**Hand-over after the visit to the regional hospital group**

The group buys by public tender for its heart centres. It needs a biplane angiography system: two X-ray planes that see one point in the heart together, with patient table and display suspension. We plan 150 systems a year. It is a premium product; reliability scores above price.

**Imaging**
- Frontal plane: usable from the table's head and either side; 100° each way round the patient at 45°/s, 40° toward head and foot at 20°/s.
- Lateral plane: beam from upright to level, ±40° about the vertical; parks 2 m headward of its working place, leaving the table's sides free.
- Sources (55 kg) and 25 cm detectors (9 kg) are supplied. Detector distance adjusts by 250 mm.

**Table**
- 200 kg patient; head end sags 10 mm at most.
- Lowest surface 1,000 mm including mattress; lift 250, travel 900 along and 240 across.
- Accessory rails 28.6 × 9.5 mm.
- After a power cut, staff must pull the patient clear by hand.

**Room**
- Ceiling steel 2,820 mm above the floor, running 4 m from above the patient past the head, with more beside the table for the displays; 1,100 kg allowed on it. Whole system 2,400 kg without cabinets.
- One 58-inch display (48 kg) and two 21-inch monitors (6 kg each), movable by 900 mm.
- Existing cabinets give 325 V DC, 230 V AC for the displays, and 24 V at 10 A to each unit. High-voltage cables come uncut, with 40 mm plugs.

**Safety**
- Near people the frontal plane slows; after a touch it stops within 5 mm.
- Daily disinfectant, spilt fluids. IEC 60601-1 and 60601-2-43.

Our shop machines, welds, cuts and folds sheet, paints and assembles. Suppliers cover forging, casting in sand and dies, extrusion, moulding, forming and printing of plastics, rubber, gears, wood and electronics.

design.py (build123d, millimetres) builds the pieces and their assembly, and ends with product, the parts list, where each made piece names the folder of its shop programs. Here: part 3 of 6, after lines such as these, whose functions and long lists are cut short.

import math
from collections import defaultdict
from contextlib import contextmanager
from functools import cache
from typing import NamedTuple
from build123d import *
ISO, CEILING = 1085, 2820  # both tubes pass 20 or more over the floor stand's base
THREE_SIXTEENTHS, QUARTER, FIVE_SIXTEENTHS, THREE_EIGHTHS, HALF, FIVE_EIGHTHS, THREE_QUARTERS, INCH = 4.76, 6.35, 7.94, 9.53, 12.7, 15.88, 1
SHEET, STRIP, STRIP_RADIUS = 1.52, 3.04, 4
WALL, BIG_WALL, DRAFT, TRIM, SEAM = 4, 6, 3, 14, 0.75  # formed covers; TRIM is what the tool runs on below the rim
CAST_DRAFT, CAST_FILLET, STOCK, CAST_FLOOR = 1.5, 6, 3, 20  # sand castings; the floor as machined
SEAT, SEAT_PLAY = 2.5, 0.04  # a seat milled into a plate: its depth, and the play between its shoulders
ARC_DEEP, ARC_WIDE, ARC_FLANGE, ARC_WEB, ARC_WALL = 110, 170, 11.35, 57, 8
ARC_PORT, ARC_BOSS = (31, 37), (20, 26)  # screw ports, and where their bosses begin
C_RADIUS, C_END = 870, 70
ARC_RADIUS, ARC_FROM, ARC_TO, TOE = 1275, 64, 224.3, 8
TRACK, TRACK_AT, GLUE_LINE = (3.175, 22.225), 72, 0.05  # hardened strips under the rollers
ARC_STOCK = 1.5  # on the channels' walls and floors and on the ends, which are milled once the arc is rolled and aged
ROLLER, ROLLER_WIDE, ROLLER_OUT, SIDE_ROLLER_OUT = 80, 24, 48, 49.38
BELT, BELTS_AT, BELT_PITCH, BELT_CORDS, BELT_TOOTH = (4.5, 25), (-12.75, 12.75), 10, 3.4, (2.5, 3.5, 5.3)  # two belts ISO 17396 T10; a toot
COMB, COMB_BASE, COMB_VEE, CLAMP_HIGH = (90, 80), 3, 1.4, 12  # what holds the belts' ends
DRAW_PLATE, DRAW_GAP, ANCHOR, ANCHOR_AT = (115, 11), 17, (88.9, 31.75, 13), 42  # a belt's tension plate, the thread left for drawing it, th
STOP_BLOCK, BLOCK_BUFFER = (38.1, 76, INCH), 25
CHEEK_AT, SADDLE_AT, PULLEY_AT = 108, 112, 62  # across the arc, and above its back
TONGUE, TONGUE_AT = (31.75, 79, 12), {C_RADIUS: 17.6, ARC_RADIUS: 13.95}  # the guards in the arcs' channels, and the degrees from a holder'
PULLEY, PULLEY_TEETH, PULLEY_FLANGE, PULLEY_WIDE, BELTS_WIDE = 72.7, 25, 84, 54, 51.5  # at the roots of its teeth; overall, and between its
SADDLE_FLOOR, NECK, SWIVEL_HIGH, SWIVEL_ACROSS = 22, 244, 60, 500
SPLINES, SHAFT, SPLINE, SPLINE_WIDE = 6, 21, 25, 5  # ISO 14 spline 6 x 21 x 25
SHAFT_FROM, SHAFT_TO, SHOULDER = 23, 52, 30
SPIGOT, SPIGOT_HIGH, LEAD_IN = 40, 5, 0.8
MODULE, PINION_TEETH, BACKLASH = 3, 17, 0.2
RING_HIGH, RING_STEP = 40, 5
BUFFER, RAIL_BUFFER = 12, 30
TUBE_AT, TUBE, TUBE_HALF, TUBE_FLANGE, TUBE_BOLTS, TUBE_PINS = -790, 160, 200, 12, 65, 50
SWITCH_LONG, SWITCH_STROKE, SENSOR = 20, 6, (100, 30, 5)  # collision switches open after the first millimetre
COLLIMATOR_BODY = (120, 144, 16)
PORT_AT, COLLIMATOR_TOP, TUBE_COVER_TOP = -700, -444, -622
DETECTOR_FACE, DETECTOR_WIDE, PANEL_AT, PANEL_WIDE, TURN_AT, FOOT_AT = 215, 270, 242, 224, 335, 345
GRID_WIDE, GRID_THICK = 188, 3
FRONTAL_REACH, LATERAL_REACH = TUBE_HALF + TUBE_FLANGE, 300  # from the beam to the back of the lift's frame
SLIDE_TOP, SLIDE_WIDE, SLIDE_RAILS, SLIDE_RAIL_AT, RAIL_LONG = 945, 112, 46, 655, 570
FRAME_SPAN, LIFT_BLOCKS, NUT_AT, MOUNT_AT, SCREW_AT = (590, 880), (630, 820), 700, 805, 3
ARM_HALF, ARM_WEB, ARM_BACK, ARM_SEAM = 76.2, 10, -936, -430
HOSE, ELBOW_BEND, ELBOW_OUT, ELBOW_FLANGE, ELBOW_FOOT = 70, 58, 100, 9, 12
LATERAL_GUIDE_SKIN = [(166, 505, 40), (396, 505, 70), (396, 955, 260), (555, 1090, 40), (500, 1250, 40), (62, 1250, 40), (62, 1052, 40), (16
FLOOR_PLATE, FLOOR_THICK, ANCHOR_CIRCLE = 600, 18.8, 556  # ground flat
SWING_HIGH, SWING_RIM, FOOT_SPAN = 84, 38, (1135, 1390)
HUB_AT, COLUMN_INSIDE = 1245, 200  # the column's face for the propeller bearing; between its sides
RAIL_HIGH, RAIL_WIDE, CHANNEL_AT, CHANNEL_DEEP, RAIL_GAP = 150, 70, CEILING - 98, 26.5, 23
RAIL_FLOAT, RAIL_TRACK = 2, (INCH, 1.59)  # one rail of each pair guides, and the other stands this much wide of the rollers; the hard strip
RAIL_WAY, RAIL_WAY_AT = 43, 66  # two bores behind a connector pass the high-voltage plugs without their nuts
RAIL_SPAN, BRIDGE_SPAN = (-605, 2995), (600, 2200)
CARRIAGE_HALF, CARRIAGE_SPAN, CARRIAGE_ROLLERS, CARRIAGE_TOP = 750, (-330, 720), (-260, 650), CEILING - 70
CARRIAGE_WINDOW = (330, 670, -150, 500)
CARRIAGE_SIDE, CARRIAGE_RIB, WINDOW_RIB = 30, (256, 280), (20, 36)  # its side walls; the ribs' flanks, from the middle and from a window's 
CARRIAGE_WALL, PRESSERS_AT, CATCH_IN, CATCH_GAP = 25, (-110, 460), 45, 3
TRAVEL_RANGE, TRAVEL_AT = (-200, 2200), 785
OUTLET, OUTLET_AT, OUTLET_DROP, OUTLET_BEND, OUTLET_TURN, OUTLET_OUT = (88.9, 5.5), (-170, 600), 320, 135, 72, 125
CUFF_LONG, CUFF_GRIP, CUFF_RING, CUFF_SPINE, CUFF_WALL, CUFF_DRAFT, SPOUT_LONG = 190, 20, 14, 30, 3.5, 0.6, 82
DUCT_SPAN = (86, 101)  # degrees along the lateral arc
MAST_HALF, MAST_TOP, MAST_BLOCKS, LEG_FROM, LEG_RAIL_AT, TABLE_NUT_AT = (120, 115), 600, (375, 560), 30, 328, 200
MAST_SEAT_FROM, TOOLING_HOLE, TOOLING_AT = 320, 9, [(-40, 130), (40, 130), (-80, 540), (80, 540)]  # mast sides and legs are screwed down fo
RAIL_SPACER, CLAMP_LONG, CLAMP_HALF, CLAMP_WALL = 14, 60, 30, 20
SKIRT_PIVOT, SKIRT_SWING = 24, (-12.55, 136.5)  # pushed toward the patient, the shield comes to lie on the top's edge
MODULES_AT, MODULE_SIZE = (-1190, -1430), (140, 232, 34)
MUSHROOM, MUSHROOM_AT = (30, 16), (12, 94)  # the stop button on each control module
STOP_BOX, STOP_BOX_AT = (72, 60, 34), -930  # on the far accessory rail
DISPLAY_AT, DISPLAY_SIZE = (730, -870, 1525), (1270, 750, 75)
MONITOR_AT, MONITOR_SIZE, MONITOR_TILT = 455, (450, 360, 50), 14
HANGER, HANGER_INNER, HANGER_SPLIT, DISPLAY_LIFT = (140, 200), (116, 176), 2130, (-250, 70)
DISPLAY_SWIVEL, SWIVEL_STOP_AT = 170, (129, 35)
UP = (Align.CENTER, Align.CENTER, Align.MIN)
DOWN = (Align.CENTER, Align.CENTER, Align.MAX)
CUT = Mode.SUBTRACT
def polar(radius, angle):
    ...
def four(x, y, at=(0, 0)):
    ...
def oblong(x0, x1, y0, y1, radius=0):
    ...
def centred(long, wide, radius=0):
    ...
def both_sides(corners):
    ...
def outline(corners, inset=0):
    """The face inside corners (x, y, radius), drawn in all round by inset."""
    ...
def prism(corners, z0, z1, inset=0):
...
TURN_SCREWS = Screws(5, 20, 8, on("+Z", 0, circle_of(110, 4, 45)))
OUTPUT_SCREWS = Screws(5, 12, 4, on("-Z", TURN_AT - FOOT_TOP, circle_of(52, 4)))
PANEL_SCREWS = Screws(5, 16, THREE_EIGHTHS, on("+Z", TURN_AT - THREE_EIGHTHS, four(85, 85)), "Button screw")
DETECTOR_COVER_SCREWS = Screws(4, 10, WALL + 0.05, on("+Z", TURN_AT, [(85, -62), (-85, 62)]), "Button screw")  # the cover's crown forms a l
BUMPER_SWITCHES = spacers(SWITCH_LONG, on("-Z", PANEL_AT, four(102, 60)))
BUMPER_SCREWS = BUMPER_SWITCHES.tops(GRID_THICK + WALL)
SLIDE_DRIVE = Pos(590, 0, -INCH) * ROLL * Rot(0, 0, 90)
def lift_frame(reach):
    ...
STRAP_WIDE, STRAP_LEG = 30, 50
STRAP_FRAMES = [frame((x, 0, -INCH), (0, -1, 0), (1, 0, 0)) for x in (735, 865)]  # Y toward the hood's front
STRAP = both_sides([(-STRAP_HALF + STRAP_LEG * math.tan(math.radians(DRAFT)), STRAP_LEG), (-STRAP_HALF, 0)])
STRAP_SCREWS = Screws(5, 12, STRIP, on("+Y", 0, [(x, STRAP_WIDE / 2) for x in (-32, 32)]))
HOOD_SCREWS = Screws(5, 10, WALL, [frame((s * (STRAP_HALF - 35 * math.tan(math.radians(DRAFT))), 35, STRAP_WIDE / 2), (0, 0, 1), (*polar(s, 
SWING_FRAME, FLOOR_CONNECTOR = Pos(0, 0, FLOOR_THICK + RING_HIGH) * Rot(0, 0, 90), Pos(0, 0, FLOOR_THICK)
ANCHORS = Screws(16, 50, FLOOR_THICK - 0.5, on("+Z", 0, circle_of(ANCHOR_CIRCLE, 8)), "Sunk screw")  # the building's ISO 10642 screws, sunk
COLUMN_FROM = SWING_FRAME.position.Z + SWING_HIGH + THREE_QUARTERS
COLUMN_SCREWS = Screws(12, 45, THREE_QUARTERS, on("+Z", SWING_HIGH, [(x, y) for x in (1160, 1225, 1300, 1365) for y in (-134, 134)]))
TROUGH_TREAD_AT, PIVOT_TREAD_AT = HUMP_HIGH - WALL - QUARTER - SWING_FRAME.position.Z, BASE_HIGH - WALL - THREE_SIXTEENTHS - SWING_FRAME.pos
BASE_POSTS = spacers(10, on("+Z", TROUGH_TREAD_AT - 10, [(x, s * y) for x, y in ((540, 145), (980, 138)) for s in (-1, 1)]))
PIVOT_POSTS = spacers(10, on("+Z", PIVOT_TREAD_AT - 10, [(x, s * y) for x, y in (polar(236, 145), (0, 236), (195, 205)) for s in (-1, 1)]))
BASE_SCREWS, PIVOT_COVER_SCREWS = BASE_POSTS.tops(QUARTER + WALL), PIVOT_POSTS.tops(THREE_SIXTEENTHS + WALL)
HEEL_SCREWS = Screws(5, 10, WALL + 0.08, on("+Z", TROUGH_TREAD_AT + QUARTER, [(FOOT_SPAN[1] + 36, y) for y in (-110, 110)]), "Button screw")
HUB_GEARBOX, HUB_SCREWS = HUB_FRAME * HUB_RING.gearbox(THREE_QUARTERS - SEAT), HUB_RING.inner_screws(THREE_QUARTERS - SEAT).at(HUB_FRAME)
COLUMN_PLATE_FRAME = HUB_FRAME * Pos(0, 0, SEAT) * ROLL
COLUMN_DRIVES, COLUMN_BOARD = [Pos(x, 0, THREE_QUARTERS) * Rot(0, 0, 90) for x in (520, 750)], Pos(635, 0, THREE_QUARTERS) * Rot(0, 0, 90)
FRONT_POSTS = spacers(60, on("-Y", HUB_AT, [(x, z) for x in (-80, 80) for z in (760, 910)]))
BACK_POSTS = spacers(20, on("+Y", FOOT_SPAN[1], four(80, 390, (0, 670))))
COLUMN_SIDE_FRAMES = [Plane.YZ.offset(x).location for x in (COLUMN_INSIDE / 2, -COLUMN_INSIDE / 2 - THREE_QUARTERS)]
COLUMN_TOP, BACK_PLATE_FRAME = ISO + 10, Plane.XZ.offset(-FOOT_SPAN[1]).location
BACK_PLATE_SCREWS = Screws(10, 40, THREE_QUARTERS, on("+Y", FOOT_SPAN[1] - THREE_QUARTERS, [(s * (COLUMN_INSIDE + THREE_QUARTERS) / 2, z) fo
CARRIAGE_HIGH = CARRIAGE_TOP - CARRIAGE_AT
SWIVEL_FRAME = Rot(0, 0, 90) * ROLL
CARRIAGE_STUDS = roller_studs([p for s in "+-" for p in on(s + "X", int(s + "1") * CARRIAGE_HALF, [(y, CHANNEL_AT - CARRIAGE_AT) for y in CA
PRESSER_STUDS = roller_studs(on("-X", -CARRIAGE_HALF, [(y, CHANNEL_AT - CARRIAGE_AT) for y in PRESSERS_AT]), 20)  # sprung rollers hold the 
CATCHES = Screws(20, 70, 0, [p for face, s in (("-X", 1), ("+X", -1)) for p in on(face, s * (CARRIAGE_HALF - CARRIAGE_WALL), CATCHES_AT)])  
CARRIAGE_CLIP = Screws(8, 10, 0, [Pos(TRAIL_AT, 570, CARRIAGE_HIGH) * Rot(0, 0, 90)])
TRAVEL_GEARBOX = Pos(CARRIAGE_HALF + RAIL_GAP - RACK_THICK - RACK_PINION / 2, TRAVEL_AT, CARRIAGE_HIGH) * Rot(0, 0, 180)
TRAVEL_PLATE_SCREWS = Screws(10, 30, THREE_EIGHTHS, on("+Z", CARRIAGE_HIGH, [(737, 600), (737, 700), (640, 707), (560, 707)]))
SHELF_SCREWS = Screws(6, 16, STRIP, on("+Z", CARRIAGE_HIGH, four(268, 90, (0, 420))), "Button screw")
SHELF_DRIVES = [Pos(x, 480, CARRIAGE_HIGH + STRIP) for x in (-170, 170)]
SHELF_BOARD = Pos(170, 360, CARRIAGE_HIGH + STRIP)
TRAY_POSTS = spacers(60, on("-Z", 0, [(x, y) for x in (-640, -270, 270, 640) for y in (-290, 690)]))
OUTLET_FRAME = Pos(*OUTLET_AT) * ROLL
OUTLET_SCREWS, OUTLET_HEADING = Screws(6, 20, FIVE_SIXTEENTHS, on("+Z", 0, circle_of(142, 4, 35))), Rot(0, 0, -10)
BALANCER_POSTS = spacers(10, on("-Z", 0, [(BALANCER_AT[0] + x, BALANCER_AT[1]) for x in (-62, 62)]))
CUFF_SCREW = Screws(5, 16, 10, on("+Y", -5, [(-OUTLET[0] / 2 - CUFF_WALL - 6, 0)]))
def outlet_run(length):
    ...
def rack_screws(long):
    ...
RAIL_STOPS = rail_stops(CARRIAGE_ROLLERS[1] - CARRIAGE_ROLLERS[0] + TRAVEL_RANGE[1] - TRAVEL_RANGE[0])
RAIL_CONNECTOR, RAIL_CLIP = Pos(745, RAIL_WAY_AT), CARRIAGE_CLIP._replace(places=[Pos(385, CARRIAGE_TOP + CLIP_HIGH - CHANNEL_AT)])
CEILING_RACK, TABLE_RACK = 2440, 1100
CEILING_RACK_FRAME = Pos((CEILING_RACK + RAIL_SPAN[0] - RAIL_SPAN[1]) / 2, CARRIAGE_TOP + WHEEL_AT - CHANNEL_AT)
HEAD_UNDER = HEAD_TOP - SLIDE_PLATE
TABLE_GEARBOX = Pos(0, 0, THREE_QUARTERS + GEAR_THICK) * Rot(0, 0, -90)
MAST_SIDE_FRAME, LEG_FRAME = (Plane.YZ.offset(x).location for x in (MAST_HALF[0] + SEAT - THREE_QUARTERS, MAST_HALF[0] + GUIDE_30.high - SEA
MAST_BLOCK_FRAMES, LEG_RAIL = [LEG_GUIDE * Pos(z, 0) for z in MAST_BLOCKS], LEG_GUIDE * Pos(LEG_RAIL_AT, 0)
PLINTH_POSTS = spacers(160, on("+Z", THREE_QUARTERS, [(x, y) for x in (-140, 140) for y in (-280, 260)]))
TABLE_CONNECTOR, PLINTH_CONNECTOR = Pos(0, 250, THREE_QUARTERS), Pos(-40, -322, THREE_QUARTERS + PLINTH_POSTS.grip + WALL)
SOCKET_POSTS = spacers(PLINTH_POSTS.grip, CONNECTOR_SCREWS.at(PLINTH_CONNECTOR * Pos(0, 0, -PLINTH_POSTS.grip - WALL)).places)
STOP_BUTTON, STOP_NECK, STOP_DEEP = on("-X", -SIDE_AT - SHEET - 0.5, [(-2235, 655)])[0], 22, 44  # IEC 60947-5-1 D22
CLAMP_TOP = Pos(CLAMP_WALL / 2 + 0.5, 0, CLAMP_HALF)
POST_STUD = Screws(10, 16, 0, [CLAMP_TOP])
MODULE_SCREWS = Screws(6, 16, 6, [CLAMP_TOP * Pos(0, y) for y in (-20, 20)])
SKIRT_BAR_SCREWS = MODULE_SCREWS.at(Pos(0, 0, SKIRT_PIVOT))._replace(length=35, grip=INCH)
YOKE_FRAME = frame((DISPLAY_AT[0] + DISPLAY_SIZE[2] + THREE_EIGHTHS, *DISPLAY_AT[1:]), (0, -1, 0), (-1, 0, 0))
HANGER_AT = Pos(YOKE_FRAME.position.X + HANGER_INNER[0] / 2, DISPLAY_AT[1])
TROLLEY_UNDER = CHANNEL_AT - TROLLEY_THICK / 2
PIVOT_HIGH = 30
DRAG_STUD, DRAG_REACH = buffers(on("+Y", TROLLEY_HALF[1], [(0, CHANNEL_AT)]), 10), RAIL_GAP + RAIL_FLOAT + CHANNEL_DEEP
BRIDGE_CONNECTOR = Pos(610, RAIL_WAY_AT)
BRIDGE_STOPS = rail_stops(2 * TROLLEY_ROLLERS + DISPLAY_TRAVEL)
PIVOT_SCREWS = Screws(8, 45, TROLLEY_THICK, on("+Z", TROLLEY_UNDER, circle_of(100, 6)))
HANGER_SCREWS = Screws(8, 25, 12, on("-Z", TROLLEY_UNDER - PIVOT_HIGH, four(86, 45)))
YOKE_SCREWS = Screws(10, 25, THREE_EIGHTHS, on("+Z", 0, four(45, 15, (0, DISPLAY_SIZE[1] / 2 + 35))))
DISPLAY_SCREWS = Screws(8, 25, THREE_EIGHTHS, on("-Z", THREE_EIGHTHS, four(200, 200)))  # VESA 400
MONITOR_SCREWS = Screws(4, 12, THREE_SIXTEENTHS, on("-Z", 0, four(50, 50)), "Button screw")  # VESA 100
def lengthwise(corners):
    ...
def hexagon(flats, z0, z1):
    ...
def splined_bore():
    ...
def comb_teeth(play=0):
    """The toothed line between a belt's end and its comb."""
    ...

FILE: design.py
def make_collimator():
    port, top = PORT_AT - TUBE_AT, COLLIMATOR_TOP - SWITCH_LONG - TUBE_AT
    with BuildPart() as unit:
        add([BEAM * s for s in (block(-85, 85, -52, 52, port, port + 10, 8), drum(104, port + 10, COLLIMATOR_NECK), prism(centred(*COLLIMATOR_BODY), COLLIMATOR_NECK, top - 32), block(-51, 51, -51, 51, top - 32, top, 8))])
        add(GUARD_SOCKET * drum(12, -6, 0))
        clear(PORT_SCREWS)
        tap(COLLIMATOR_SWITCHES)
    return unit.part


def square(wide, z0, z1, radius):
    return block(-wide / 2, wide / 2, -wide / 2, wide / 2, z0, z1, radius)


def make_flat_detector():
    with BuildPart() as panel:
        add(square(PANEL_WIDE, PANEL_AT, TURN_AT - THREE_EIGHTHS, 24))
        tap(PANEL_SCREWS, BUMPER_SWITCHES)
    return panel.part


def make_scatter_grid():
    """It floats with the bumper, so that the whole face yields."""
    with BuildPart() as grid:
        add(square(PANEL_WIDE - 4, DETECTOR_FACE + WALL, DETECTOR_FACE + WALL + GRID_THICK, 16))
        clear(BUMPER_SCREWS)
    return grid.part


def make_keypad():
    with BuildPart() as pad:
        add(block(-36, 36, -13, 13, 0, 1, 4))
        with GridLocations(22, 0, 3, 1):
            Cylinder(7, 1.6, align=UP)
    return pad.part


def make_panel_fitting(across, high, neck, deep):
    """A lamp or button for a panel's hole, with a threaded neck."""
    with BuildPart() as fitting:
        add(turned([(0, -deep), (neck / 2, -deep), (neck / 2, 0), (across / 2, 0), (across / 2, high, high / 2), (0, high)]))
    return fitting.part


def screen(wide, high, thick, bezel, radius):
    """A housing on its back, with a recess for the glass in the front."""
    with BuildPart(mode=Mode.PRIVATE) as housing:
        add(block(-wide / 2, wide / 2, -high / 2, high / 2, 0, thick, radius))
        chamfer(housing.faces().sort_by(Axis.Z)[0].edges(), radius - 2)
        add(block(bezel[0] - wide / 2, wide / 2 - bezel[0], bezel[1] - high / 2, high / 2 - bezel[1], thick - 3, thick), mode=CUT)
    return housing.part


def make_glass(wide, high, thick, bezel, radius):
    with BuildPart() as glass:
        add(block(bezel[0] - wide / 2, wide / 2 - bezel[0], bezel[1] - high / 2, high / 2 - bezel[1], thick - 3, thick - 1))
    return glass.part


DISPLAY, MONITOR = (*DISPLAY_SIZE, (22, 22), 12), (*MONITOR_SIZE, (26, 20), 10)
TOUCH_SCREEN, INJECTOR_SCREEN = (310, 200, 26, (26, 26), 12), (300, 200, 36, (36, 18), 18)
TOUCH_TILT, INJECTOR_TILT = Pos(62, 0, 36) * Rot(0, 0, 90) * Rot(37, 0, 0), Pos(-14, 0, 52) * Rot(0, 0, 90) * Rot(57, 0, 0)
SCREEN_STUD = POST_STUD._replace(places=[ROLL])
TOUCH_KEYS, INJECTOR_KEYS = [(-135, 87), *((x, -87) for x in range(45, 126, 20))], [(132, 70), (132, 35)]


def make_display():
    with BuildPart() as display:
        add(screen(*DISPLAY))
        tap(DISPLAY_SCREWS.at(Pos(0, 0, -THREE_EIGHTHS)))
    return display.part

def make_monitor():
    with BuildPart() as monitor:
        add(screen(*MONITOR))
        tap(MONITOR_SCREWS)
    return monitor.part


def make_touch_screen(size, tilt, keys):
    """On its tilting foot, which screws onto a post."""
    with BuildPart() as unit:
        add(block(-18, 18, -20, 20, 0, 120, 8))
        split(bisect_by=Plane(tilt).offset(4), keep=Keep.BOTTOM)
        add(tilt * screen(*size))
        add([tilt * drum(14, size[2], size[2] + 3, at) for at in keys])
        tap(SCREEN_STUD)
    return unit.part


def make_control_module():
    deep, long, high = MODULE_SIZE
    with BuildPart() as module:
        add(block(-12, deep - 12, -long / 2, long / 2, 0, high, 16))
        fillet(module.faces().sort_by(Axis.Z)[-1].edges(), 6)
        stick = turned([(0, 0), (16, 0), (6, 10), (6, 22), (15, 28, 4), (13, 46, 6), (0, 46)])
        add([Pos(48, y, high) * stick for y in (-70, 0, 70)])
        with Locations((100, 0, high)), GridLocations(0, 32, 1, 6):
            Cylinder(9, 2, align=UP)
        clear(MODULE_SCREWS.seen_from(CLAMP_TOP), sunk=high)
    return module.part


def make_stop_box():
    deep, long, high = STOP_BOX
    with BuildPart() as box:
        add(block(-12, deep - 12, -long / 2, long / 2, 0, high, 8))
        clear(MODULE_SCREWS.seen_from(CLAMP_TOP), sunk=high)
    return box.part


def make_stop_head():
    """The red head of the stop button that a control module or the stop box comes with."""
    across, high = MUSHROOM
    with BuildPart() as head:
        add(turned([(0, 0), (STOP_NECK / 2, 0), (STOP_NECK / 2, high / 2 - 1), (across / 2, high / 2 - 1), (across / 2, high, high / 2), (0, high)]))
    return head.part


def make_star_knob():
    with BuildPart() as knob:
        add(prism([(*polar(28 if k % 2 else 19, 30 * k), 5) for k in range(12)], 20, 36))
        add([drum(20, 6, 20), drum(8, -CLAMP_WALL - 0.5, 6)])
    return knob.part


def make_swivel_pin():
    r = POST_STUD.d / 2
    with BuildPart() as pivot:
        add(turned([(0, -POST_STUD.length), (r, -POST_STUD.length), (r, 0), (8, 0), (8, 18), (11, 18), (11, 22), (0, 22)]))
        add(hexagon(27, 0, 6))
    return pivot.part


def make_swivel_head():  # its disc springs are left out
    with BuildPart() as head:
        add(block(-15, 15, -CLAMP_LONG / 2, CLAMP_LONG / 2, 6, SKIRT_PIVOT, 12))
        add([drum(16.1, 6, 18), drum(22.1, 18, 22.1)], mode=CUT)
        tap(SKIRT_BAR_SCREWS.seen_from(CLAMP_TOP))
    return head.part


def make_foot_switch():
    with BuildPart() as switch:
        add([block(-110, 110, -190, 190, 0, 14, 30), block(55, 105, -170, 170, 14, 62, 16)])
        add([Pos(0, y) * Solid.extrude(Plane.XZ * outline([(-95, 14), (55, 14), (55, 52), (-95, 28, 6)]), (0, 92, 0)) for y in (-156, -46, 64)])
    return switch.part


def make_pivot_inner():
    with BuildPart() as race:
        add(Pos(0, 0, TROLLEY_UNDER) * turned([(30, 0), (70, 0), (70, -10), (75, -15), (70, -20), (70, -26), (30, -26)]))
        tap(PIVOT_SCREWS)
    return race.part


def make_pivot_outer():
    """Its lug meets a buffer before the cables are wound up."""
    lug = polar(SWIVEL_STOP_AT[0], DISPLAY_SWIVEL)[1] - RAIL_BUFFER / 2
    with BuildPart() as race:
        add(Pos(0, 0, TROLLEY_UNDER) * turned([(112, -4), (70.1, -4), (70.1, -10), (75.1, -15), (70.1, -20), (70.1, -PIVOT_HIGH), (112, -PIVOT_HIGH)]))
        add(Rot(0, 0, SWIVEL_STOP_AT[1]) * block(-135, -105, -lug, lug, TROLLEY_UNDER - PIVOT_HIGH, TROLLEY_UNDER - 4, 2))
        tap(HANGER_SCREWS)
    return race.part


def make_drag_brake():
    with BuildPart() as plunger:
        Cylinder(12, DRAG_REACH - 6, align=UP)
        Cylinder(DRAG_STUD.d / 2, DRAG_STUD.length, align=DOWN)
    return plunger.part


def make_drag_pad():
    """The plunger's spring presses it on one rail, and the trolley's side rollers on the other."""
    with BuildPart() as pad:
        add(drum(22, DRAG_REACH - 6, DRAG_REACH + 0.3))
    return pad.part


def hanger_tube(size, z0, z1, play=0):
    return prism(oblong(-size[0] / 2, size[0] / 2, -size[1] / 2, size[1] / 2, 24), z0, z1, -play)


def make_hanger_outer():
    top = TROLLEY_UNDER - PIVOT_HIGH
    with BuildPart() as tube:
        add([hanger_tube(HANGER, HANGER_SPLIT, top), block(-100, 100, -100, 100, top - HANGER_SCREWS.grip, top, 24)])
        add([hanger_tube(HANGER_INNER, HANGER_SPLIT, top - 20, 0.1), drum(50, top - 20, top)], mode=CUT)
        add(block(-20, 20, -HANGER[1] / 2 + 4, HANGER[1] / 2 - 4, top - 360, top - 20), mode=CUT)
        clear(HANGER_SCREWS)
    return tube.part


def make_hanger_inner():
    top = TROLLEY_UNDER - PIVOT_HIGH - 90
    with BuildPart() as tube:
        add([hanger_tube(HANGER_INNER, DISPLAY_AT[2] + 250, top), block(-19, 19, -HANGER[1] / 2 + 5, HANGER[1] / 2 - 5, top - 20, top)])
        add(drum(50, 0, top), mode=CUT)
        tap(YOKE_SCREWS.at(YOKE_FRAME).seen_from(HANGER_AT))
    return tube.part


# ================================================================ drives and arcs


def make_pinion():
    with BuildPart() as pinion:
        extrude(Pos(0, 0, SHAFT_FROM) * gear_face(PINION_TEETH), SHAFT_TO - SHAFT_FROM, dir=(0, 0, 1))
        with Locations((0, 0, SHAFT_FROM)):
            Cone(SHAFT / 2 + LEAD_IN, SHAFT / 2 + LEAD_IN - 1, 1, align=UP, mode=CUT)
        splined_bore()
    return pinion.part


def make_end_washer():
    with BuildPart() as washer:
        Cylinder(16, STRIP, align=UP)
        Hole(THREAD[END_SCREW.d][2] / 2)
    return washer.part


def make_idler_plate():
    with BuildPart() as plate:
        with BuildSketch():
            add(outline(both_sides([(52, -49, 10), (92, 10, 20), (92, 49, 18)])))
            Circle(SPIGOT / 2 + 0.2, mode=CUT)
        extrude(amount=THREE_EIGHTHS)
        tap(IDLER_PLATE_SCREWS, IDLERS.at(Pos(0, 0, THREE_EIGHTHS)), through=True)
    return plate.part


def make_io_board():
    with BuildPart() as board:
        Box(*BOARD, align=UP)
        bore(3.2, BOARD_POSTS.places, 0, BOARD[2])
    return board.part


def quartered(corners):
    """An outline from its first quadrant."""
    half = both_sides(corners)
    return [*half, *((-x, -y) for x, y in half)]


CHANNEL = ARC_DEEP / 2 - ARC_FLANGE
ARC_SECTION, ARC_EXTRUSION = (quartered([(ARC_DEEP / 2, ARC_WIDE / 2 - 2), (ARC_DEEP / 2 - 2, ARC_WIDE / 2), (CHANNEL - stock, ARC_WIDE / 2), (CHANNEL - stock, ARC_WEB + stock)]) for stock in (0, ARC_STOCK))
ARC_HOLLOW = quartered([(CHANNEL, ARC_BOSS[1]), ARC_BOSS, (ARC_BOSS[0], ARC_WEB - ARC_WALL)])


def make_frontal_arc():
    fixed, drawn = belt_ends(C_BACK, -C_END, C_END)
    with BuildPart() as arc:
        add(bow(outline(ARC_SECTION) - outline(ARC_HOLLOW), C_RADIUS, -C_END, C_END))
        tap(END_SCREWS.at(*C_ENDS), CLAMP_SCREWS.at(fixed), anchor_screws(C_BACK).at(drawn), ARC_STOP_SCREWS.at(*C_STOPS))
    return arc.part


def make_lateral_arc():
    fixed, drawn = belt_ends(ARC_BACK, ARC_FROM, ARC_TO)
    with BuildPart() as arc:
        add(bow(outline(ARC_SECTION) - outline(ARC_HOLLOW), ARC_RADIUS, ARC_FROM, ARC_TO))
        tap(CAP_SCREWS.at(*ARC_ENDS), CLAMP_SCREWS.at(fixed), anchor_screws(ARC_BACK).at(drawn), ARC_STOP_SCREWS.at(*ARC_STOPS), DUCT_SCREWS)
        clear(ARM_SCREWS, BRACKET_SCREWS)
    return arc.part


def track_radius(radius, side):
    return radius + side * (CHANNEL - GLUE_LINE - TRACK[0] / 2)


def make_track(radius, side, a0, a1):
    with BuildPart() as track:
        add(bow(Face.make_rect(*TRACK), track_radius(radius, side), a0, a1))
    return track.part


def make_side_track(radius, a0, a1, stops=()):
    """The bright strip in the channel's floor, for the side rollers. The lateral one runs on to the arm's back."""
    with BuildPart() as strip:
        add(bow(outline(oblong(0.5 - CHANNEL, CHANNEL - 0.5, 0, SHEET)), radius, a0, a1))
        split(bisect_by=Plane.ZX.offset(ARM_BACK + 6))
        for spot in stops[:2]:
            bore(THREAD[STOP_SCREWS.d][2], STOP_SCREWS.at(spot).places, -ARC_WIDE, 0)
    return strip.part


COMB_SECTION = [*comb_teeth(0.1), (COMB[1] / 2, -COMB[1] / 2 * math.tan(math.radians(COMB_VEE))), (0, 0), (-COMB[1] / 2, -COMB[1] / 2 * math.tan(math.radians(COMB_VEE)))]
BELT_CLAMP_SECTION = both_sides([(BELTS_WIDE / 2, COMB_BASE + BELT[0]), (BELTS_WIDE / 2, COMB_BASE + BELT_TOOTH[0]), (COMB[0] / 2, COMB_BASE + BELT_TOOTH[0]), (COMB[0] / 2, CLAMP_HIGH)])


def make_belt_comb():
    """Holds eight teeth of each belt; its shallow vee seats on either arc."""
    with BuildPart() as comb:
        extrude(Plane.YZ * outline(COMB_SECTION), COMB[0] / 2, both=True)
        clear(CLAMP_SCREWS._replace(kind="Cap screw"))
    return comb.part


def make_belt_clamp():
    """Stands on the comb and keeps the belts' teeth in it."""
    with BuildPart() as clamp:
        extrude(Plane.XZ * outline(BELT_CLAMP_SECTION), COMB[1] / 2, both=True)
        clear(CLAMP_SCREWS)
    return clamp.part


def make_belt_anchor(back):
    """Its foot is sawn on the slant, so that the draw screws lie in line with the belts."""
    with BuildPart() as anchor:
        add(block(-ANCHOR[0] / 2, ANCHOR[0] / 2, ANCHOR_FROM - ANCHOR[1], ANCHOR_FROM, -ANCHOR[2], ANCHOR[2]))
        split(bisect_by=Plane(anchor_foot(back)))
        clear(anchor_screws(back), DRAW_SCREWS)
    return anchor.part


def make_channel_guard():
    """Its tongue shuts an arc's channel ahead of an end roller to within 1, and takes the buffer."""
    long, wide, thick = TONGUE
    with BuildPart() as guard:
        add(block(-long, 0, -wide / 2, wide / 2, ARC_WEB + SHEET + 1, CHEEK_AT))
        add(block(-long, -thick, -wide / 2, wide / 2, 0, CLEAR_OF_ARC), mode=CUT)
        tap(TONGUE_SCREWS, through=True)
    return guard.part


def make_stop_block():
    with BuildPart() as stop_block:
        Box(*STOP_BLOCK, align=UP)
        clear(STOP_SCREWS)
        tap(STOP_STUD)
    return stop_block.part


def make_cheek(radius, angles, stock=0):
    """The belts are threaded through its window. stock: on the edge that is ground square for the saddle."""
    top, reach = radius + ARC_DEEP / 2 + SADDLE_AT, angles[1] + math.degrees(45 / radius)
    with BuildPart() as cheek:
        with BuildSketch(Plane.XY.offset(CHEEK_AT)):
            add(outline([*both_sides([(*polar(radius + 30, 90 - reach), 25), (172, top + stock)]), *along_arc(radius - 30, 90 + reach, 90 - reach)]))
            with Locations((0, top - 58)):
                RectangleRounded(150, 56, 20, mode=CUT)
        extrude(amount=THREE_QUARTERS)
        tap(cheek_rollers(radius, angles), cheek_posts(radius), CHEEK_SCREWS.at(saddle_frame(radius)))
        ream(CHEEK_DOWELS.at(saddle_frame(radius)))
        clear(TONGUE_SCREWS.at(*tongues(radius)))
        if radius == C_RADIUS:
            tap(HOLDER_BRACKET_SCREWS, through=True)
    return cheek.part


def machine_saddle(casting, ring, high, turn=0):
    seat = Pos(0, 0, high + RING_HIGH) * Rot(0, 0, turn) * ROLL
    with BuildPart() as saddle:
        add(casting & block(-300, 300, -300, 300, 0, high))
        add(drum(SADDLE_WAY, 0, SADDLE_FLOOR + 10, SADDLE_WAY_AT), mode=CUT)
        clear(CHEEK_SCREWS.at(Pos(), Rot(0, 0, 180)), GEAR_FOOT_SCREWS.at(SADDLE_GEARBOX), sunk=6)
        tap(ring.outer_screws().at(seat), DRIVE_SCREWS.at(SADDLE_DRIVE))
        ream(ring.dowels().at(seat))
        ream(SADDLE_DOWELS, free=True)
    return saddle.part


def frontal_saddle_casting():
    floor, foot = SADDLE_FLOOR + STOCK, NECK + 8
    with BuildPart() as casting:
        add(pillow(oblong(-198, 198, -134, 134, 22), floor, 4, draft=CAST_DRAFT, base=-STOCK))
        add(turned([(0, 10), (foot / 2 + 3.5, 10), (foot / 2 + 3, floor + 1), (foot / 2, floor + 4), (NECK / 2, NECK_HIGH + STOCK), (0, NECK_HIGH + STOCK)]))
        add(pocket(disc(198), NECK_HIGH + STOCK, floor), mode=CUT)
    return casting.part


def make_frontal_saddle():
    return machine_saddle(frontal_saddle_casting(), HUB_RING, NECK_HIGH)


def lateral_saddle_casting():
    with BuildPart() as casting:
        add(pillow(disc(SWIVEL_ACROSS), SWIVEL_HIGH + STOCK, 0, draft=CAST_DRAFT, base=-STOCK))
        side = lengthwise([(62, 210, 14), (214, 125, 150)])
        for corners in (oblong(-46, 46, -205, 205, 14), side, [(-x, y, r) for x, y, r in side]):
            add(pocket(corners, SWIVEL_HIGH + STOCK, SADDLE_FLOOR + STOCK), mode=CUT)
    return casting.part


def make_lateral_saddle():
    return machine_saddle(lateral_saddle_casting(), BIG_RING, SWIVEL_HIGH, 90)


WEDGE_SPAN, WEDGE_SLOT = (-133.8, 44), oblong(-170, 36, -25, 25, 11)
WEDGE_FACE = C_ENDS[0].inverse() * on("-X", FRONTAL_REACH, [(0, 0)])[0]


def make_end_wedge():
    """Between an end of the C and the tube or the lift; the cables leave through its slot."""
    with BuildPart() as wedge:
        add(block(*WEDGE_SPAN, -ARM_HALF, ARM_HALF, 0, 120))
        split(bisect_by=Plane(WEDGE_FACE), keep=Keep.BOTTOM)
        add(prism(WEDGE_SLOT, 0, 120), mode=CUT)
        clear(END_SCREWS, sunk=100)
        tap(*(s.seen_from(C_ENDS[0]) for s in (TUBE_SCREWS.at(Pos(0, -TUBE_AT)), WEDGE_POSTS, far_side(WEDGE_POSTS), GUIDE_BRACKET_SCREWS)))
        ream(TUBE_DOWELS.at(Pos(0, -TUBE_AT)).seen_from(C_ENDS[0]))
    return wedge.part


def make_elbow_bracket(corners, screws, elbow, posts=()):
    """Takes the hose's pull from its elbow to the frame, past the cover. A snag of 150 N gives 10 MPa in it."""
    level = screws.places[0].position.Z
    with BuildPart() as bracket:
        with BuildSketch(Plane.XY.offset(level)):
            add(outline(corners))
            with Locations(tuple(elbow.position)[:2]):
                Circle(ELBOW_WAY / 2, mode=CUT)
        extrude(amount=screws.grip)
        if posts:
            bore(13, posts, 0, screws.grip)
        clear(screws)
        tap(ELBOW_SCREWS.at(elbow), through=True)
    return bracket.part


def ribbed_arm(corners, pockets):
    """A casting with a web in the arc's plane and pockets from both sides."""
    with BuildPart() as casting:
        add(pillow(corners, ARM_HALF + STOCK, 0, draft=CAST_DRAFT, base=0))
        for room in pockets:
            add(pocket(room, ARM_HALF + STOCK, ARM_WEB / 2), mode=CUT)
        mirror(about=Plane.XY)
    return casting.part


def arc_seat(a0, a1):
    return [*along_arc(ARC_INSIDE, a0, a1), *along_arc(ARC_INSIDE + 30, a1, a0)]


PAD_STOCK = STOCK + 2  # on a drafted face
ARM_PADS = {"seat on the arc": arc_seat(214, 230), "face for the tube": oblong(-FRONTAL_REACH, 30 - FRONTAL_REACH, -935, -680, 10)}
BRACKET_PADS = {"seat on the arc": arc_seat(65, 77.5), "face for the lift": oblong(LATERAL_REACH - 30, LATERAL_REACH, 680, 1215, 10)}


def tube_arm_casting():
    end = PAD_STOCK - FRONTAL_REACH
    corners = [(end, -914, 6), (end, -704, 6), (-250, -704, 20), (-320, -748, 60), (-715, -746, 120), (-862, -806, 70), (*polar(ARC_INSIDE - 32, 215.6), 6), (*polar(ARC_INSIDE + 10, 215.6), 4), (*polar(ARC_INSIDE + 10, 222), 300), (*polar(ARC_INSIDE + 10, 228), 4)]
    room = [(-243, -868, 10), (-243, -729, 10), (-330, -790, 40), (-770, -790, 30), (-850, -840, 14), (-850, -960, 10), (-640, -960, 10), (-640, -900, 10), (-280, -900, 10), (-267, -868, 10)]
    return ribbed_arm(corners, [room])


def make_tube_arm():
    with BuildPart() as arm:
        add(tube_arm_casting() & drum(2 * ARC_BACK, -ARM_HALF, ARM_HALF))
        add([prism(pad, -100, 100) for pad in ARM_PADS.values()], mode=CUT)
        ream(TUBE_DOWELS.at(LATERAL_TUBE))
        tap(TUBE_SCREWS.at(LATERAL_TUBE), ARM_SCREWS, ARM_POSTS, far_side(ARM_POSTS))
    return arm.part


def detector_bracket_casting():
    pad = LATERAL_REACH - PAD_STOCK
    corners = [(pad, 700, 6), (378, 700, 14), (378, 965, 240), (*polar(ARC_INSIDE - 25, 66.3), 10), (*polar(ARC_INSIDE + 10, 66.3), 4), (*polar(ARC_INSIDE + 10, 71), 300), (pad, 1191, 4)]
    return ribbed_arm(corners, [[(330, 745, 10), (364, 745, 10), (364, 975, 200), (445, 1101, 10), (330, 1136, 10)]])


def make_detector_bracket():
    with BuildPart() as bracket:
        add(detector_bracket_casting() & drum(2 * ARC_BACK, -ARM_HALF, ARM_HALF))
        add([prism(pad, -100, 100) for pad in BRACKET_PADS.values()], mode=CUT)
        tap(FRAME_SCREWS.at(lift_frame(LATERAL_REACH)), BRACKET_SCREWS, BRACKET_POSTS, far_side(BRACKET_POSTS))
        ream(FRAME_DOWELS.at(lift_frame(LATERAL_REACH)))
    return bracket.part


def make_arc_toe():
    """Carries the arc's section on to the slanted back of the tube arm, and turns the cables into the arm."""
    with BuildPart() as toe:
        add(bow(outline(ARC_SECTION), ARC_RADIUS, ARC_TO, ARC_TO + TOE))
        split(bisect_by=Plane.ZX.offset(ARM_BACK))
        add(split(bow(outline(oblong(-60, CHANNEL, -24, 24)), ARC_RADIUS, ARC_TO - 1, ARC_TO + TOE), Plane.ZX.offset(ARM_BACK + 3), mode=Mode.PRIVATE), mode=CUT)
        clear(CAP_SCREWS.at(ARC_ENDS[1]), sunk=130)
    return toe.part


def make_arc_end_cap():
    with BuildPart() as cap:
        add(block(-ARC_DEEP / 2, ARC_DEEP / 2, -ARC_WIDE / 2, ARC_WIDE / 2, 0, CAP_SCREWS.grip, 6))
        Cylinder(HOSE / 2 + 5, 50, align=UP)
        Hole(HOSE / 2 + 0.5)
        clear(CAP_SCREWS)
    return cap.part


DUCT_SPOUTS = [Pos(*SWIVEL_AT, SWIVEL_OUT) * Rot(0, 0, a) * Rot(0, 90, 0) for a in (219, 322)]
DUCT_CUFF = DUCT_SPOUTS[0] * Pos(0, 0, SPOUT_LONG) * Rot(0, 0, -90)
KNUCKLE_SCREWS = Screws(5, 20, 8, on("-Z", SWIVEL_OUT, [(SWIVEL_AT[0] + x, SWIVEL_AT[1] + y) for x, y in (polar(47, 25), polar(47, 155))]), "Forming screw")


@cache
def duct_shell():
    def body(inset):
        run = bow(outline(oblong(ARC_INSIDE - 80, ARC_INSIDE, -ARC_WIDE / 2, 45, 24), inset), 0, *DUCT_SPAN)
        knuckle = Pos(*SWIVEL_AT) * turned([(0, -270 + inset), (57 - inset, -270 + inset, 22 - inset), (57 - inset, 50 - inset, 30 - inset), (0, 50 - inset)])
        return [run, knuckle, *(spout * drum(HOSE + 1 if inset else across, 0, long + inset) for spout, across, long in zip(DUCT_SPOUTS, (OUTLET[0], HOSE + 7), (SPOUT_LONG, 62)))]

    with BuildPart(mode=Mode.PRIVATE) as duct:
        add(body(0))
        add(body(DUCT_SCREWS.grip), mode=CUT)
        add([p * drum(17, -22, KNUCKLE_SCREWS.grip) for p in KNUCKLE_SCREWS.places])
        split(bisect_by=Plane.YZ.offset(LATERAL_GUIDE_SKIN[5][0]), keep=Keep.BOTTOM)
    return duct.part


def cap_room():
    """All beyond the spouts' axes, but for the ring that the cuff clamps."""
    return drum(THROUGH, SWIVEL_OUT - 2 * HOSE, SWIVEL_OUT, SWIVEL_AT) - DUCT_CUFF * drum(OUTLET[0] + 2, -CUFF_GRIP - 4, 1)


def make_hose_duct():
    """Runs inside the lateral arc from the guide's cover to the knuckle that takes both hoses."""
    with BuildPart() as duct:
        add(duct_shell())
        add(cap_room(), mode=CUT)
        clear(DUCT_SCREWS, sunk=90)
        bore(THREAD[KNUCKLE_SCREWS.d][1], KNUCKLE_SCREWS.places, -23, 1)
    return duct.part


def make_knuckle_cap():
    """With it off, the cables are led round the knuckle with their plugs on."""
    with BuildPart() as cap:
        add(duct_shell())
        add(cap_room(), mode=Mode.INTERSECT)
        clear(KNUCKLE_SCREWS, sunk=60)
    return cap.part


def cuff_seats():
    """For the spout, and for the hose in the collar and in the ring; each opens toward its end of the cuff."""
    seats = ((OUTLET[0], 0, -CUFF_GRIP), (HOSE, CUFF_GRIP, 0), (HOSE, CUFF_LONG - CUFF_RING, CUFF_LONG))
    return [turned([(0, z0), (d / 2, z0), (d / 2 + abs(z1 - z0) * math.tan(math.radians(CUFF_DRAFT)), z1), (0, z1)]) for d, z0, z1 in seats]


def fin(x0, x1, y0, y1, z0, z1):
    """A block with draft, narrowing toward x1."""
    return extrude(Plane.YZ.offset(x0) * outline(oblong(y0, y1, z0, z1)), x1 - x0, taper=CUFF_DRAFT, mode=Mode.PRIVATE)


def cuff_spine(across):
    return drum(across, 0, CUFF_LONG) & fin(0, HOSE, -CUFF_SPINE / 2, CUFF_SPINE / 2, 2, CUFF_LONG - 2)


def cuff_body():
    w, grip, hose, spout, lug, lean = CUFF_WALL, CUFF_GRIP, HOSE / 2, OUTLET[0] / 2, CUFF_SCREW.grip / 2 + 0.15, 0.5
    with BuildPart() as cuff:
        add(cuff_spine(HOSE + 2 * (w + lean)))
        add([fin(hose, spout + 1, s * 8, s * 11, 1, CUFF_LONG - w) for s in (-1, 1)])
        add(drum(HOSE + 2 * lean, 0, CUFF_LONG), mode=CUT)
        for r, z0, z1 in ((spout, -grip, w), (hose, 0, grip), (hose, CUFF_LONG, CUFF_LONG - CUFF_RING)):
            add(turned([(0, z0), (r + w, z0), (r + w, z1 - math.copysign(lean, z1 - z0)), (hose, z1), (0, z1)]))
        add(fin(-hose, -spout - 16, -lug, lug, -grip / 2, grip / 2))
        add(fin(-HOSE, -HOSE / 4, -2, 2, -grip - 5, grip + 5), mode=CUT)
    return cuff.part


def make_hose_cuff():
    """Its slit collar clamps the hose to a spout; the ribbed spine and its ring keep the hose from kinking there."""
    with BuildPart() as cuff:
        add(cuff_body())
        add(cuff_seats(), mode=CUT)
        clear(CUFF_SCREW)
    return cuff.part


def make_hose_outlet():
    """The drop under the carriage, which turns the hose toward the arc."""
    with BuildPart() as outlet:
        with BuildLine(Plane.XZ) as way:
            FilletPolyline((0, OUTLET_SCREWS.grip), (0, OUTLET_DROP), outlet_run(OUTLET_OUT)[::2], radius=OUTLET_BEND)
        with BuildSketch(Plane.XY.offset(OUTLET_SCREWS.grip)):
            Circle(OUTLET[0] / 2)
            Circle(OUTLET[0] / 2 - OUTLET[1], mode=CUT)
        sweep(path=way.wire())
    return outlet.part


def make_outlet_flange():
    with BuildPart() as flange:
        Cylinder(OUTLET_SEAT / 2 - 2, OUTLET_SCREWS.grip, align=UP)
        Hole(OUTLET_WAY / 2)
        clear(OUTLET_SCREWS)
    return flange.part


# ================================================================ detector lifts


def make_lift_frame():
    with BuildPart() as plate:
        add(block(*FRAME_SPAN, -ARM_HALF + 0.2, ARM_HALF - 0.2, GUIDE_15.high, FRAME_BACK, 8))
        clear(FRAME_SCREWS, WEIGHT_SCREWS.at(WEIGHT_FRAME), sunk=12)
        tap(GUIDE_15.block_screws().at(*LIFT_BLOCK_FRAMES), NUT_SCREWS)
        ream(FRAME_DOWELS, free=True)
    return plate.part


def make_trim_weight():
    with BuildPart() as weight:
        Box(*WEIGHT, align=UP)
        tap(WEIGHT_SCREWS)
    return weight.part


def make_lift_slide():
    with BuildPart() as slide:
        add(block(FOOT_TOP, SLIDE_TOP, -SLIDE_WIDE / 2, SLIDE_WIDE / 2, -INCH, 0, 2))
        add(block(445, 928, -22, 22, -INCH, 0, 8), mode=CUT)
        tap(GUIDE_15.rail_screws().at(*LIFT_RAILS), LIFT_STOPS, FOOT_SCREWS, MOUNT_SCREWS, SLIDE_POSTS, STRAP_SCREWS.at(*STRAP_FRAMES), DRIVE_SCREWS.at(SLIDE_DRIVE))
    return slide.part

def make_motor_mount():
    """Stands in the slide's slot; the ball screw drops into its fork."""
    wing = INCH + SCREW_AT
    with BuildPart() as mount:
        with BuildSketch(Plane.XY.offset(-HALF)):
            add(outline(lengthwise([(7, 7, 6.9), (-20, 7, 1), (-20, 21.5, 2), (wing - 9, 21.5, 4), (wing - 9, 13, 4), (wing, 13, 4), (wing, 38, 1), (wing + MOUNT_SCREWS.grip, 38, 1)])))
        extrude(amount=HALF)
        clear(LIFT_MOTOR_SCREWS, MOUNT_SCREWS.seen_from(LIFT_MOTOR_FRAME))
    return mount.part


def make_lift_foot(reach):
    face = reach - FRAME_BACK
    with BuildPart() as foot:
        with BuildSketch(Plane.XY.offset(FOOT_AT)):
            add(outline(lengthwise([(-64, 64, 64), (60, 64, 64), (face, SLIDE_WIDE / 2, 3)])))
            Circle(37, mode=CUT)
        extrude(amount=THREE_QUARTERS)
        clear(FOOT_SCREWS.at(lift_frame(reach)).seen_from(BEAM), sunk=10)
        tap(TURN_SCREWS.at(Pos(0, 0, FOOT_TOP)))
    return foot.part


def make_detector_plate():
    with BuildPart() as plate:
        add(square(196, TURN_AT - THREE_EIGHTHS, TURN_AT, 20))
        add(drum(28, 0, TURN_AT), mode=CUT)
        clear(OUTPUT_SCREWS.at(Pos(0, 0, FOOT_TOP)), sunk=6)
        clear(PANEL_SCREWS)
        tap(DETECTOR_COVER_SCREWS, through=True)
    return plate.part


def folded(corners, thick, radius, z0, z1):
    """Sheet along a profile, with the metal to its left and this radius inside the bends."""
    spots = [Vector(*c) for c in corners]
    ways = [(b - a).normalized() for a, b in zip(spots, spots[1:])]
    near, far = [], []
    for spot, u, v in zip(spots, ways[:1] + ways, ways + ways[-1:]):
        left, turn = Vector(-(u + v).Y, (u + v).X).normalized(), u.cross(v).Z
        shifted = spot + left * (thick / left.dot(Vector(-u.Y, u.X)))
        near.append((spot.X, spot.Y, (abs(turn) > 1e-9) * (radius + thick * (turn > 0))))
        far.append((shifted.X, shifted.Y, (abs(turn) > 1e-9) * (radius + thick * (turn < 0))))
    return prism(near + far[::-1], z0, z1)


def make_hood_strap():
    with BuildPart() as strap:
        add(folded(STRAP, STRIP, STRIP_RADIUS, 0, STRAP_WIDE))
        clear(STRAP_SCREWS)
        tap(HOOD_SCREWS)
    return strap.part


# ================================================================ floor stand


def make_floor_plate():
    with BuildPart() as plate:
        with BuildSketch():
            Circle(FLOOR_PLATE / 2)
            RectangleRounded(*CONNECTOR_HOLE, mode=CUT)
        extrude(amount=FLOOR_THICK)
        clear(ANCHORS)
        tap(BIG_RING.outer_screws().at(SWING_FRAME * ROLL), through=True)
        tap(CONNECTOR_SCREWS.at(FLOOR_CONNECTOR))
        ream(BIG_RING.dowels().at(SWING_FRAME * ROLL))
    return plate.part


def make_pivot_tread():
    with BuildPart() as tread:
        add(prism(lengthwise([(-272, 272, 272), (70, 272, 272), (222, 222, 10)]), PIVOT_TREAD_AT, PIVOT_TREAD_AT + THREE_SIXTEENTHS))
        clear(PIVOT_COVER_SCREWS)
    return tread.part


FOOT_WAY = oblong(FOOT_SPAN[0] - 4, FOOT_SPAN[1] + 4, -154, 154, 22)


def make_trough_tread():
    """Forks round the gearbox, and rings the column's foot."""
    with BuildPart() as tread:
        with BuildSketch(Plane.XY.offset(TROUGH_TREAD_AT)):
            add(outline(lengthwise([(370, 56, 10), (290, 56, 10), (290, 185, 40), (FOOT_SPAN[1] + 48, 174, 45)])))
            add(outline(FOOT_WAY), mode=CUT)
        extrude(amount=QUARTER)
        clear(BASE_SCREWS)
        tap(HEEL_SCREWS, through=True)
    return tread.part


def swing_arm_casting():
    top = SWING_HIGH + STOCK
    with BuildPart() as casting:
        add(pillow(lengthwise([(-250, 250, 250), (95, 250, 250), (430, 165, 200), (FOOT_SPAN[1] + 12, 152, 24)]), top, 0, draft=CAST_DRAFT, base=-STOCK))
        add(pocket(lengthwise([(-223, 223, 223), (85, 223, 223), (420, 114, 200), (FOOT_SPAN[1] - 14, 100, 20)]), top, CAST_FLOOR + STOCK), mode=CUT)
        extrude(Plane.XZ * outline([(-300, SWING_RIM), (300, SWING_RIM, 60), (480, 100), (-300, 100)]), 300, both=True, mode=CUT)
    return casting.part


GEAR_SEAT, PINION_ROOM, RING_WAY = oblong(-53, 226, -53, 53, 12), 66, 150


def ring_seat(at):
    """What a casting's floor needs for a slewing ring below it and its gearmotor on top."""
    gearbox = at * BIG_RING.gearbox(CAST_FLOOR)
    add([at * (drum(BIG_RING.race, 0, 10) - drum(BIG_RING.bore - 2, 0, 10)), gearbox * drum(PINION_ROOM, CAST_FLOOR, 30)], mode=CUT)
    add([gearbox * prism(GEAR_SEAT, -STOCK - 1, 0), gearbox * drum(SPIGOT, 0, 30), drum(RING_WAY, -10, 30)], mode=CUT)
    clear(BIG_RING.inner_screws(CAST_FLOOR).at(at), sunk=6)
    tap(GEAR_SCREWS.at(gearbox))


DRAIN, SWING_DRAINS = 9, [(x, y) for x in (340, 700, 1050) for y in (-75, 75)]  # all outside the slewing ring
COLUMN_PAD = oblong(FOOT_SPAN[0] - 10, FOOT_SPAN[1] + 30, -175, 175, 10)


def make_swing_arm():
    with BuildPart() as arm:
        add(swing_arm_casting())
        add(prism(COLUMN_PAD, SWING_HIGH, 100), mode=CUT)
        ring_seat(ROLL)
        bore(DRAIN, on("+Z", 0, SWING_DRAINS), -10, 30)
        bore(18, BASE_POSTS.places + PIVOT_POSTS.places, 0, 10)
        tap(COLUMN_SCREWS, BASE_POSTS, PIVOT_POSTS)
    return arm.part


def make_column_foot():
    with BuildPart() as foot:
        with BuildSketch():
            add(outline(oblong(*FOOT_SPAN, -150, 150, 22)))
            add(outline(oblong(HUB_AT + 35, FOOT_SPAN[1] - 20, -85, 85, 15)), mode=CUT)
        extrude(amount=THREE_QUARTERS)
        clear(COLUMN_SCREWS.at(Pos(0, 0, -SWING_HIGH)))
    return foot.part


HUB_WAY, HUB_PINION_AT = 110, (HUB_RING.gearbox(0).position.X, 0)


def make_column_plate():
    """X runs down from the hub. The ring's seat and the bore for the gearbox's spigot set the gears' centres."""
    half = COLUMN_INSIDE / 2 + THREE_QUARTERS + 6
    with BuildPart() as plate:
        with BuildSketch():
            add(outline(lengthwise([(-half, half, half), (ISO - COLUMN_FROM, half, 0)])))
            Circle(HUB_WAY / 2, mode=CUT)
        extrude(amount=THREE_QUARTERS)
        add([drum(HUB_RING.race, 0, SEAT), drum(SPIGOT, 0, THREE_QUARTERS, HUB_PINION_AT)], mode=CUT)
        clear(HUB_SCREWS.seen_from(COLUMN_PLATE_FRAME))
        tap(BIG_GEAR_SCREWS.at(HUB_GEARBOX).seen_from(COLUMN_PLATE_FRAME), through=True)
        tap(DRIVE_SCREWS.at(*COLUMN_DRIVES), BOARD_POSTS.at(COLUMN_BOARD), FRONT_POSTS.seen_from(COLUMN_PLATE_FRAME))
    return plate.part


def make_column_side():
    with BuildPart() as side:
        add(block(HUB_AT + THREE_QUARTERS, FOOT_SPAN[1] - THREE_QUARTERS, COLUMN_FROM, COLUMN_TOP, 0, THREE_QUARTERS))
        tap(BACK_PLATE_SCREWS.seen_from(COLUMN_SIDE_FRAMES[0]))
    return side.part


def make_column_back():
    """Closes the column to a box once the drives and cables are in."""
    half = COLUMN_INSIDE / 2 + THREE_QUARTERS
    with BuildPart() as back:
        add(block(-half, half, COLUMN_FROM + 16, COLUMN_TOP, 0, THREE_QUARTERS, 8))
        clear(BACK_PLATE_SCREWS.seen_from(BACK_PLATE_FRAME))
        tap(BACK_POSTS.seen_from(BACK_PLATE_FRAME))
    return back.part


# ================================================================ ceiling

RAIL_UNDER, RAIL_OVER, RAIL_MOUTH, HEADROOM = CEILING - RAIL_HIGH - CHANNEL_AT, CEILING - CHANNEL_AT, ROLLER / 2 + 0.1, 0.7
RAIL_GROOVE = [(y * (RAIL_TRACK[0] + 0.4) / 2, -CHANNEL_DEEP - z * RAIL_TRACK[1]) for y, z in ((-1, 0), (-1, 1), (1, 1), (1, 0))]
RAIL_CHANNEL = [(-RAIL_MOUTH - RAIL_TRACK[1], 0), (-RAIL_MOUTH - RAIL_TRACK[1], -CHANNEL_DEEP), *RAIL_GROOVE, (RAIL_MOUTH + HEADROOM, -CHANNEL_DEEP), (RAIL_MOUTH + HEADROOM, 0)]
RAIL_SECTION = [(RAIL_UNDER, 0), *RAIL_CHANNEL, (RAIL_OVER, 0), (RAIL_OVER, -RAIL_WIDE - 36), (RAIL_OVER - 10, -RAIL_WIDE - 36), (RAIL_OVER - 10, -RAIL_WIDE - 4), (RAIL_OVER - 14, -RAIL_WIDE), (RAIL_UNDER + 4, -RAIL_WIDE), (RAIL_UNDER, 4 - RAIL_WIDE)]
RAIL_HOLLOW = [c[:2] for c in oblong(RAIL_UNDER + 10, RAIL_OVER - 10, 7 - RAIL_WIDE, -CHANNEL_DEEP - 12)]
RAIL_TRACK_FRAMES = [Pos(0, -RAIL_MOUTH - RAIL_TRACK[1], -CHANNEL_DEEP / 2) * BEAM, Pos(0, 0, -CHANNEL_DEEP - RAIL_TRACK[1])]  # under the load rollers, and under the side rollers


def connector_way(place):
    long, wide, radius = CONNECTOR_HOLE
    return [(x + place.position.X, y + place.position.Y, r) for x, y, r in oblong(-long / 2, long / 2, -wide / 2, wide / 2, radius)]


def rail_hangers(span):
    long = span[1] - span[0]
    count = round(long / 650)
    return [(long - 190) * (k / count - 0.5) for k in range(count + 1)]


def lip_screws(span):
    return Screws(12, 45, 10, on("-Y", RAIL_OVER, [(x, -RAIL_WIDE - 18) for x in rail_hangers(span)]))


def rail(span, connector, stops, *screws):
    """It hangs from the building's steel by two rows of M12: one tapped straight over the rollers, one through the lip."""
    long = span[1] - span[0]
    with BuildPart() as beam:
        extrude(Plane.YZ * (outline(RAIL_SECTION) - outline(RAIL_HOLLOW)), long / 2, both=True)
        bore(RAIL_WAY, [connector * Pos(x, 0) for x in (-24, 24)], -RAIL_WIDE - 5, 0)
        clear(lip_screws(span))
        tap(Screws(12, 24, 0, on("+Y", RAIL_OVER, [(x, -CHANNEL_DEEP / 2) for x in rail_hangers(span)])))
        tap(CONNECTOR_SCREWS.at(connector), STOP_SCREWS.at(*stops), *screws)
    return beam.part


def make_rail_track(span):
    with BuildPart() as strip:
        Box(span[1] - span[0], *RAIL_TRACK, align=UP)
    return strip.part


def make_ceiling_rail():
    return rail(RAIL_SPAN, RAIL_CONNECTOR, RAIL_STOPS, rack_screws(CEILING_RACK).at(CEILING_RACK_FRAME), RAIL_CLIP)


def make_display_rail():
    return rail(BRIDGE_SPAN, BRIDGE_CONNECTOR, BRIDGE_STOPS)


def carriage_casting():
    top, floor, (y0, y1), (w0, w1, v0, v1) = CARRIAGE_HIGH + STOCK, CAST_FLOOR + STOCK, CARRIAGE_SPAN, CARRIAGE_WINDOW
    (inner, outer), (near, far), side = CARRIAGE_RIB, WINDOW_RIB, CARRIAGE_HALF - CARRIAGE_SIDE
    with BuildPart() as casting:
        add(pillow(oblong(-CARRIAGE_HALF - 6, CARRIAGE_HALF + 6, y0, y1 + 4, 12), top, 0, draft=CAST_DRAFT, base=-STOCK))
        rooms = [pocket(oblong(-inner, inner, y0 + 26, y1 - 26, 20), top, floor)]
        for s in (-1, 1):
            rooms += [pocket(oblong(s * outer, s * side, a, b, 20), top, floor) for a, b in ((y0 + 26, v0 - far), (v1 + far, y1 - 26))]
            rooms.append(pocket(oblong(s * outer, s * side, v0 - near, v1 + near, 24), top, -20))
        add(rooms, mode=CUT)
    return casting.part


OUTLET_WAY, OUTLET_SEAT, CARRIAGE_LAND = HOSE + 10, 160, 72
CARRIAGE_LANDS = [oblong(s * CARRIAGE_HALF, s * (CARRIAGE_HALF + 30), CARRIAGE_SPAN[0] - 20, CARRIAGE_SPAN[1] + 25, 10) for s in (-1, 1)]
CARRIAGE_LANDS += [oblong(s * (CARRIAGE_HALF - CARRIAGE_WALL), s * (CARRIAGE_HALF - 65), *span, 10) for s in (-1, 1) for span in ((-292, -188), (-145, -75), (425, 495), (578, 682))]  # for the nuts


def make_carriage():
    with BuildPart() as carriage:
        add(carriage_casting())
        add(block(-800, 800, -800, 800, CARRIAGE_HIGH, 200), mode=CUT)
        add([prism(land, CARRIAGE_HIGH - CARRIAGE_LAND, 200) for land in CARRIAGE_LANDS], mode=CUT)
        add([drum(OUTLET_WAY, -10, 30, OUTLET_AT), drum(OUTLET_SEAT, -10, 0, OUTLET_AT)], mode=CUT)
        ring_seat(SWIVEL_FRAME)
        bore(18, TRAY_POSTS.places + BALANCER_POSTS.places, 0, 10)
        tap(TRAVEL_PLATE_SCREWS, SHELF_SCREWS, TRAY_POSTS, BALANCER_POSTS, OUTLET_SCREWS.at(OUTLET_FRAME), CARRIAGE_CLIP)
        bore(THREAD[CARRIAGE_STUDS.d][2], CARRIAGE_STUDS.places + PRESSER_STUDS.places, -CARRIAGE_WALL - 1, 1)
        bore(CATCHES.d, CATCHES.places, -CARRIAGE_WALL - 1, 1)
    return carriage.part


def make_travel_plate():
    down = Pos(0, 0, -CARRIAGE_HIGH)
    with BuildPart() as plate:
        with BuildSketch():
            add(outline([(540, 690, 10), (700, 580, 10), (CARRIAGE_HALF + 17, 580, 10), (CARRIAGE_HALF + 17, TRAVEL_AT + 52, 10), (650, TRAVEL_AT + 52, 10), (540, 725, 10)]))
            with Locations((TRAVEL_GEARBOX.position.X, TRAVEL_AT)):
                Circle(SPIGOT / 2 + 0.2, mode=CUT)
        extrude(amount=THREE_EIGHTHS)
        clear(TRAVEL_PLATE_SCREWS.at(down))
        tap(IDLER_PLATE_SCREWS.at(down * TRAVEL_GEARBOX))
    return plate.part


def make_drive_shelf():
    down = Pos(0, 0, -CARRIAGE_HIGH)
    with BuildPart() as shelf:
        add(block(-282, 282, 310, 530, 0, STRIP, 10))
        clear(SHELF_SCREWS.at(down))
        tap(DRIVE_SCREWS.at(*SHELF_DRIVES).at(down), BOARD_POSTS.at(down * SHELF_BOARD))
    return shelf.part


# ================================================================ table


def make_table_base():
    with BuildPart() as base:
        with BuildSketch():
            add(outline(oblong(-268, 268, -398, 368, 92)))
            with Locations(*four(205, 290, (0, -15)), (-225, 0), (225, 0)):
                Circle(THREAD[16][2] / 2, mode=CUT)  # M16 floor anchors
            with Locations((0, TABLE_CONNECTOR.position.Y)):
                RectangleRounded(*CONNECTOR_HOLE, mode=CUT)
        extrude(amount=THREE_QUARTERS)
        tap(GEAR_BACK_SCREWS.at(TABLE_GEARBOX), PLINTH_POSTS, SOCKET_POSTS, CONNECTOR_SCREWS.at(TABLE_CONNECTOR))
    return base.part


MAST_SEAT = oblong(-(GUIDE_30.wide + SEAT_PLAY) / 2, (GUIDE_30.wide + SEAT_PLAY) / 2, MAST_SEAT_FROM, MAST_TOP + 20, 10)
LEG_SEAT = oblong(-(GUIDE_30.rail[0] + SEAT_PLAY) / 2, (GUIDE_30.rail[0] + SEAT_PLAY) / 2, LEG_FROM - 12, HEAD_UNDER + 12, 6)


def make_mast_side():
    """The seats of both sides are milled once the mast is welded; their shoulders take the 12 kN that the patient puts across each block."""
    half = MAST_HALF[1] - HALF
    with BuildPart() as side:
        add(block(-half, half, THREE_QUARTERS, MAST_TOP, 0, THREE_QUARTERS))
        add(prism(MAST_SEAT, THREE_QUARTERS - SEAT, THREE_QUARTERS), mode=CUT)
        bore(TOOLING_HOLE, on("+Z", 0, TOOLING_AT), 0, THREE_QUARTERS)
        tap(GUIDE_30.block_screws().at(*MAST_BLOCK_FRAMES).seen_from(MAST_SIDE_FRAME), through=True)
    return side.part
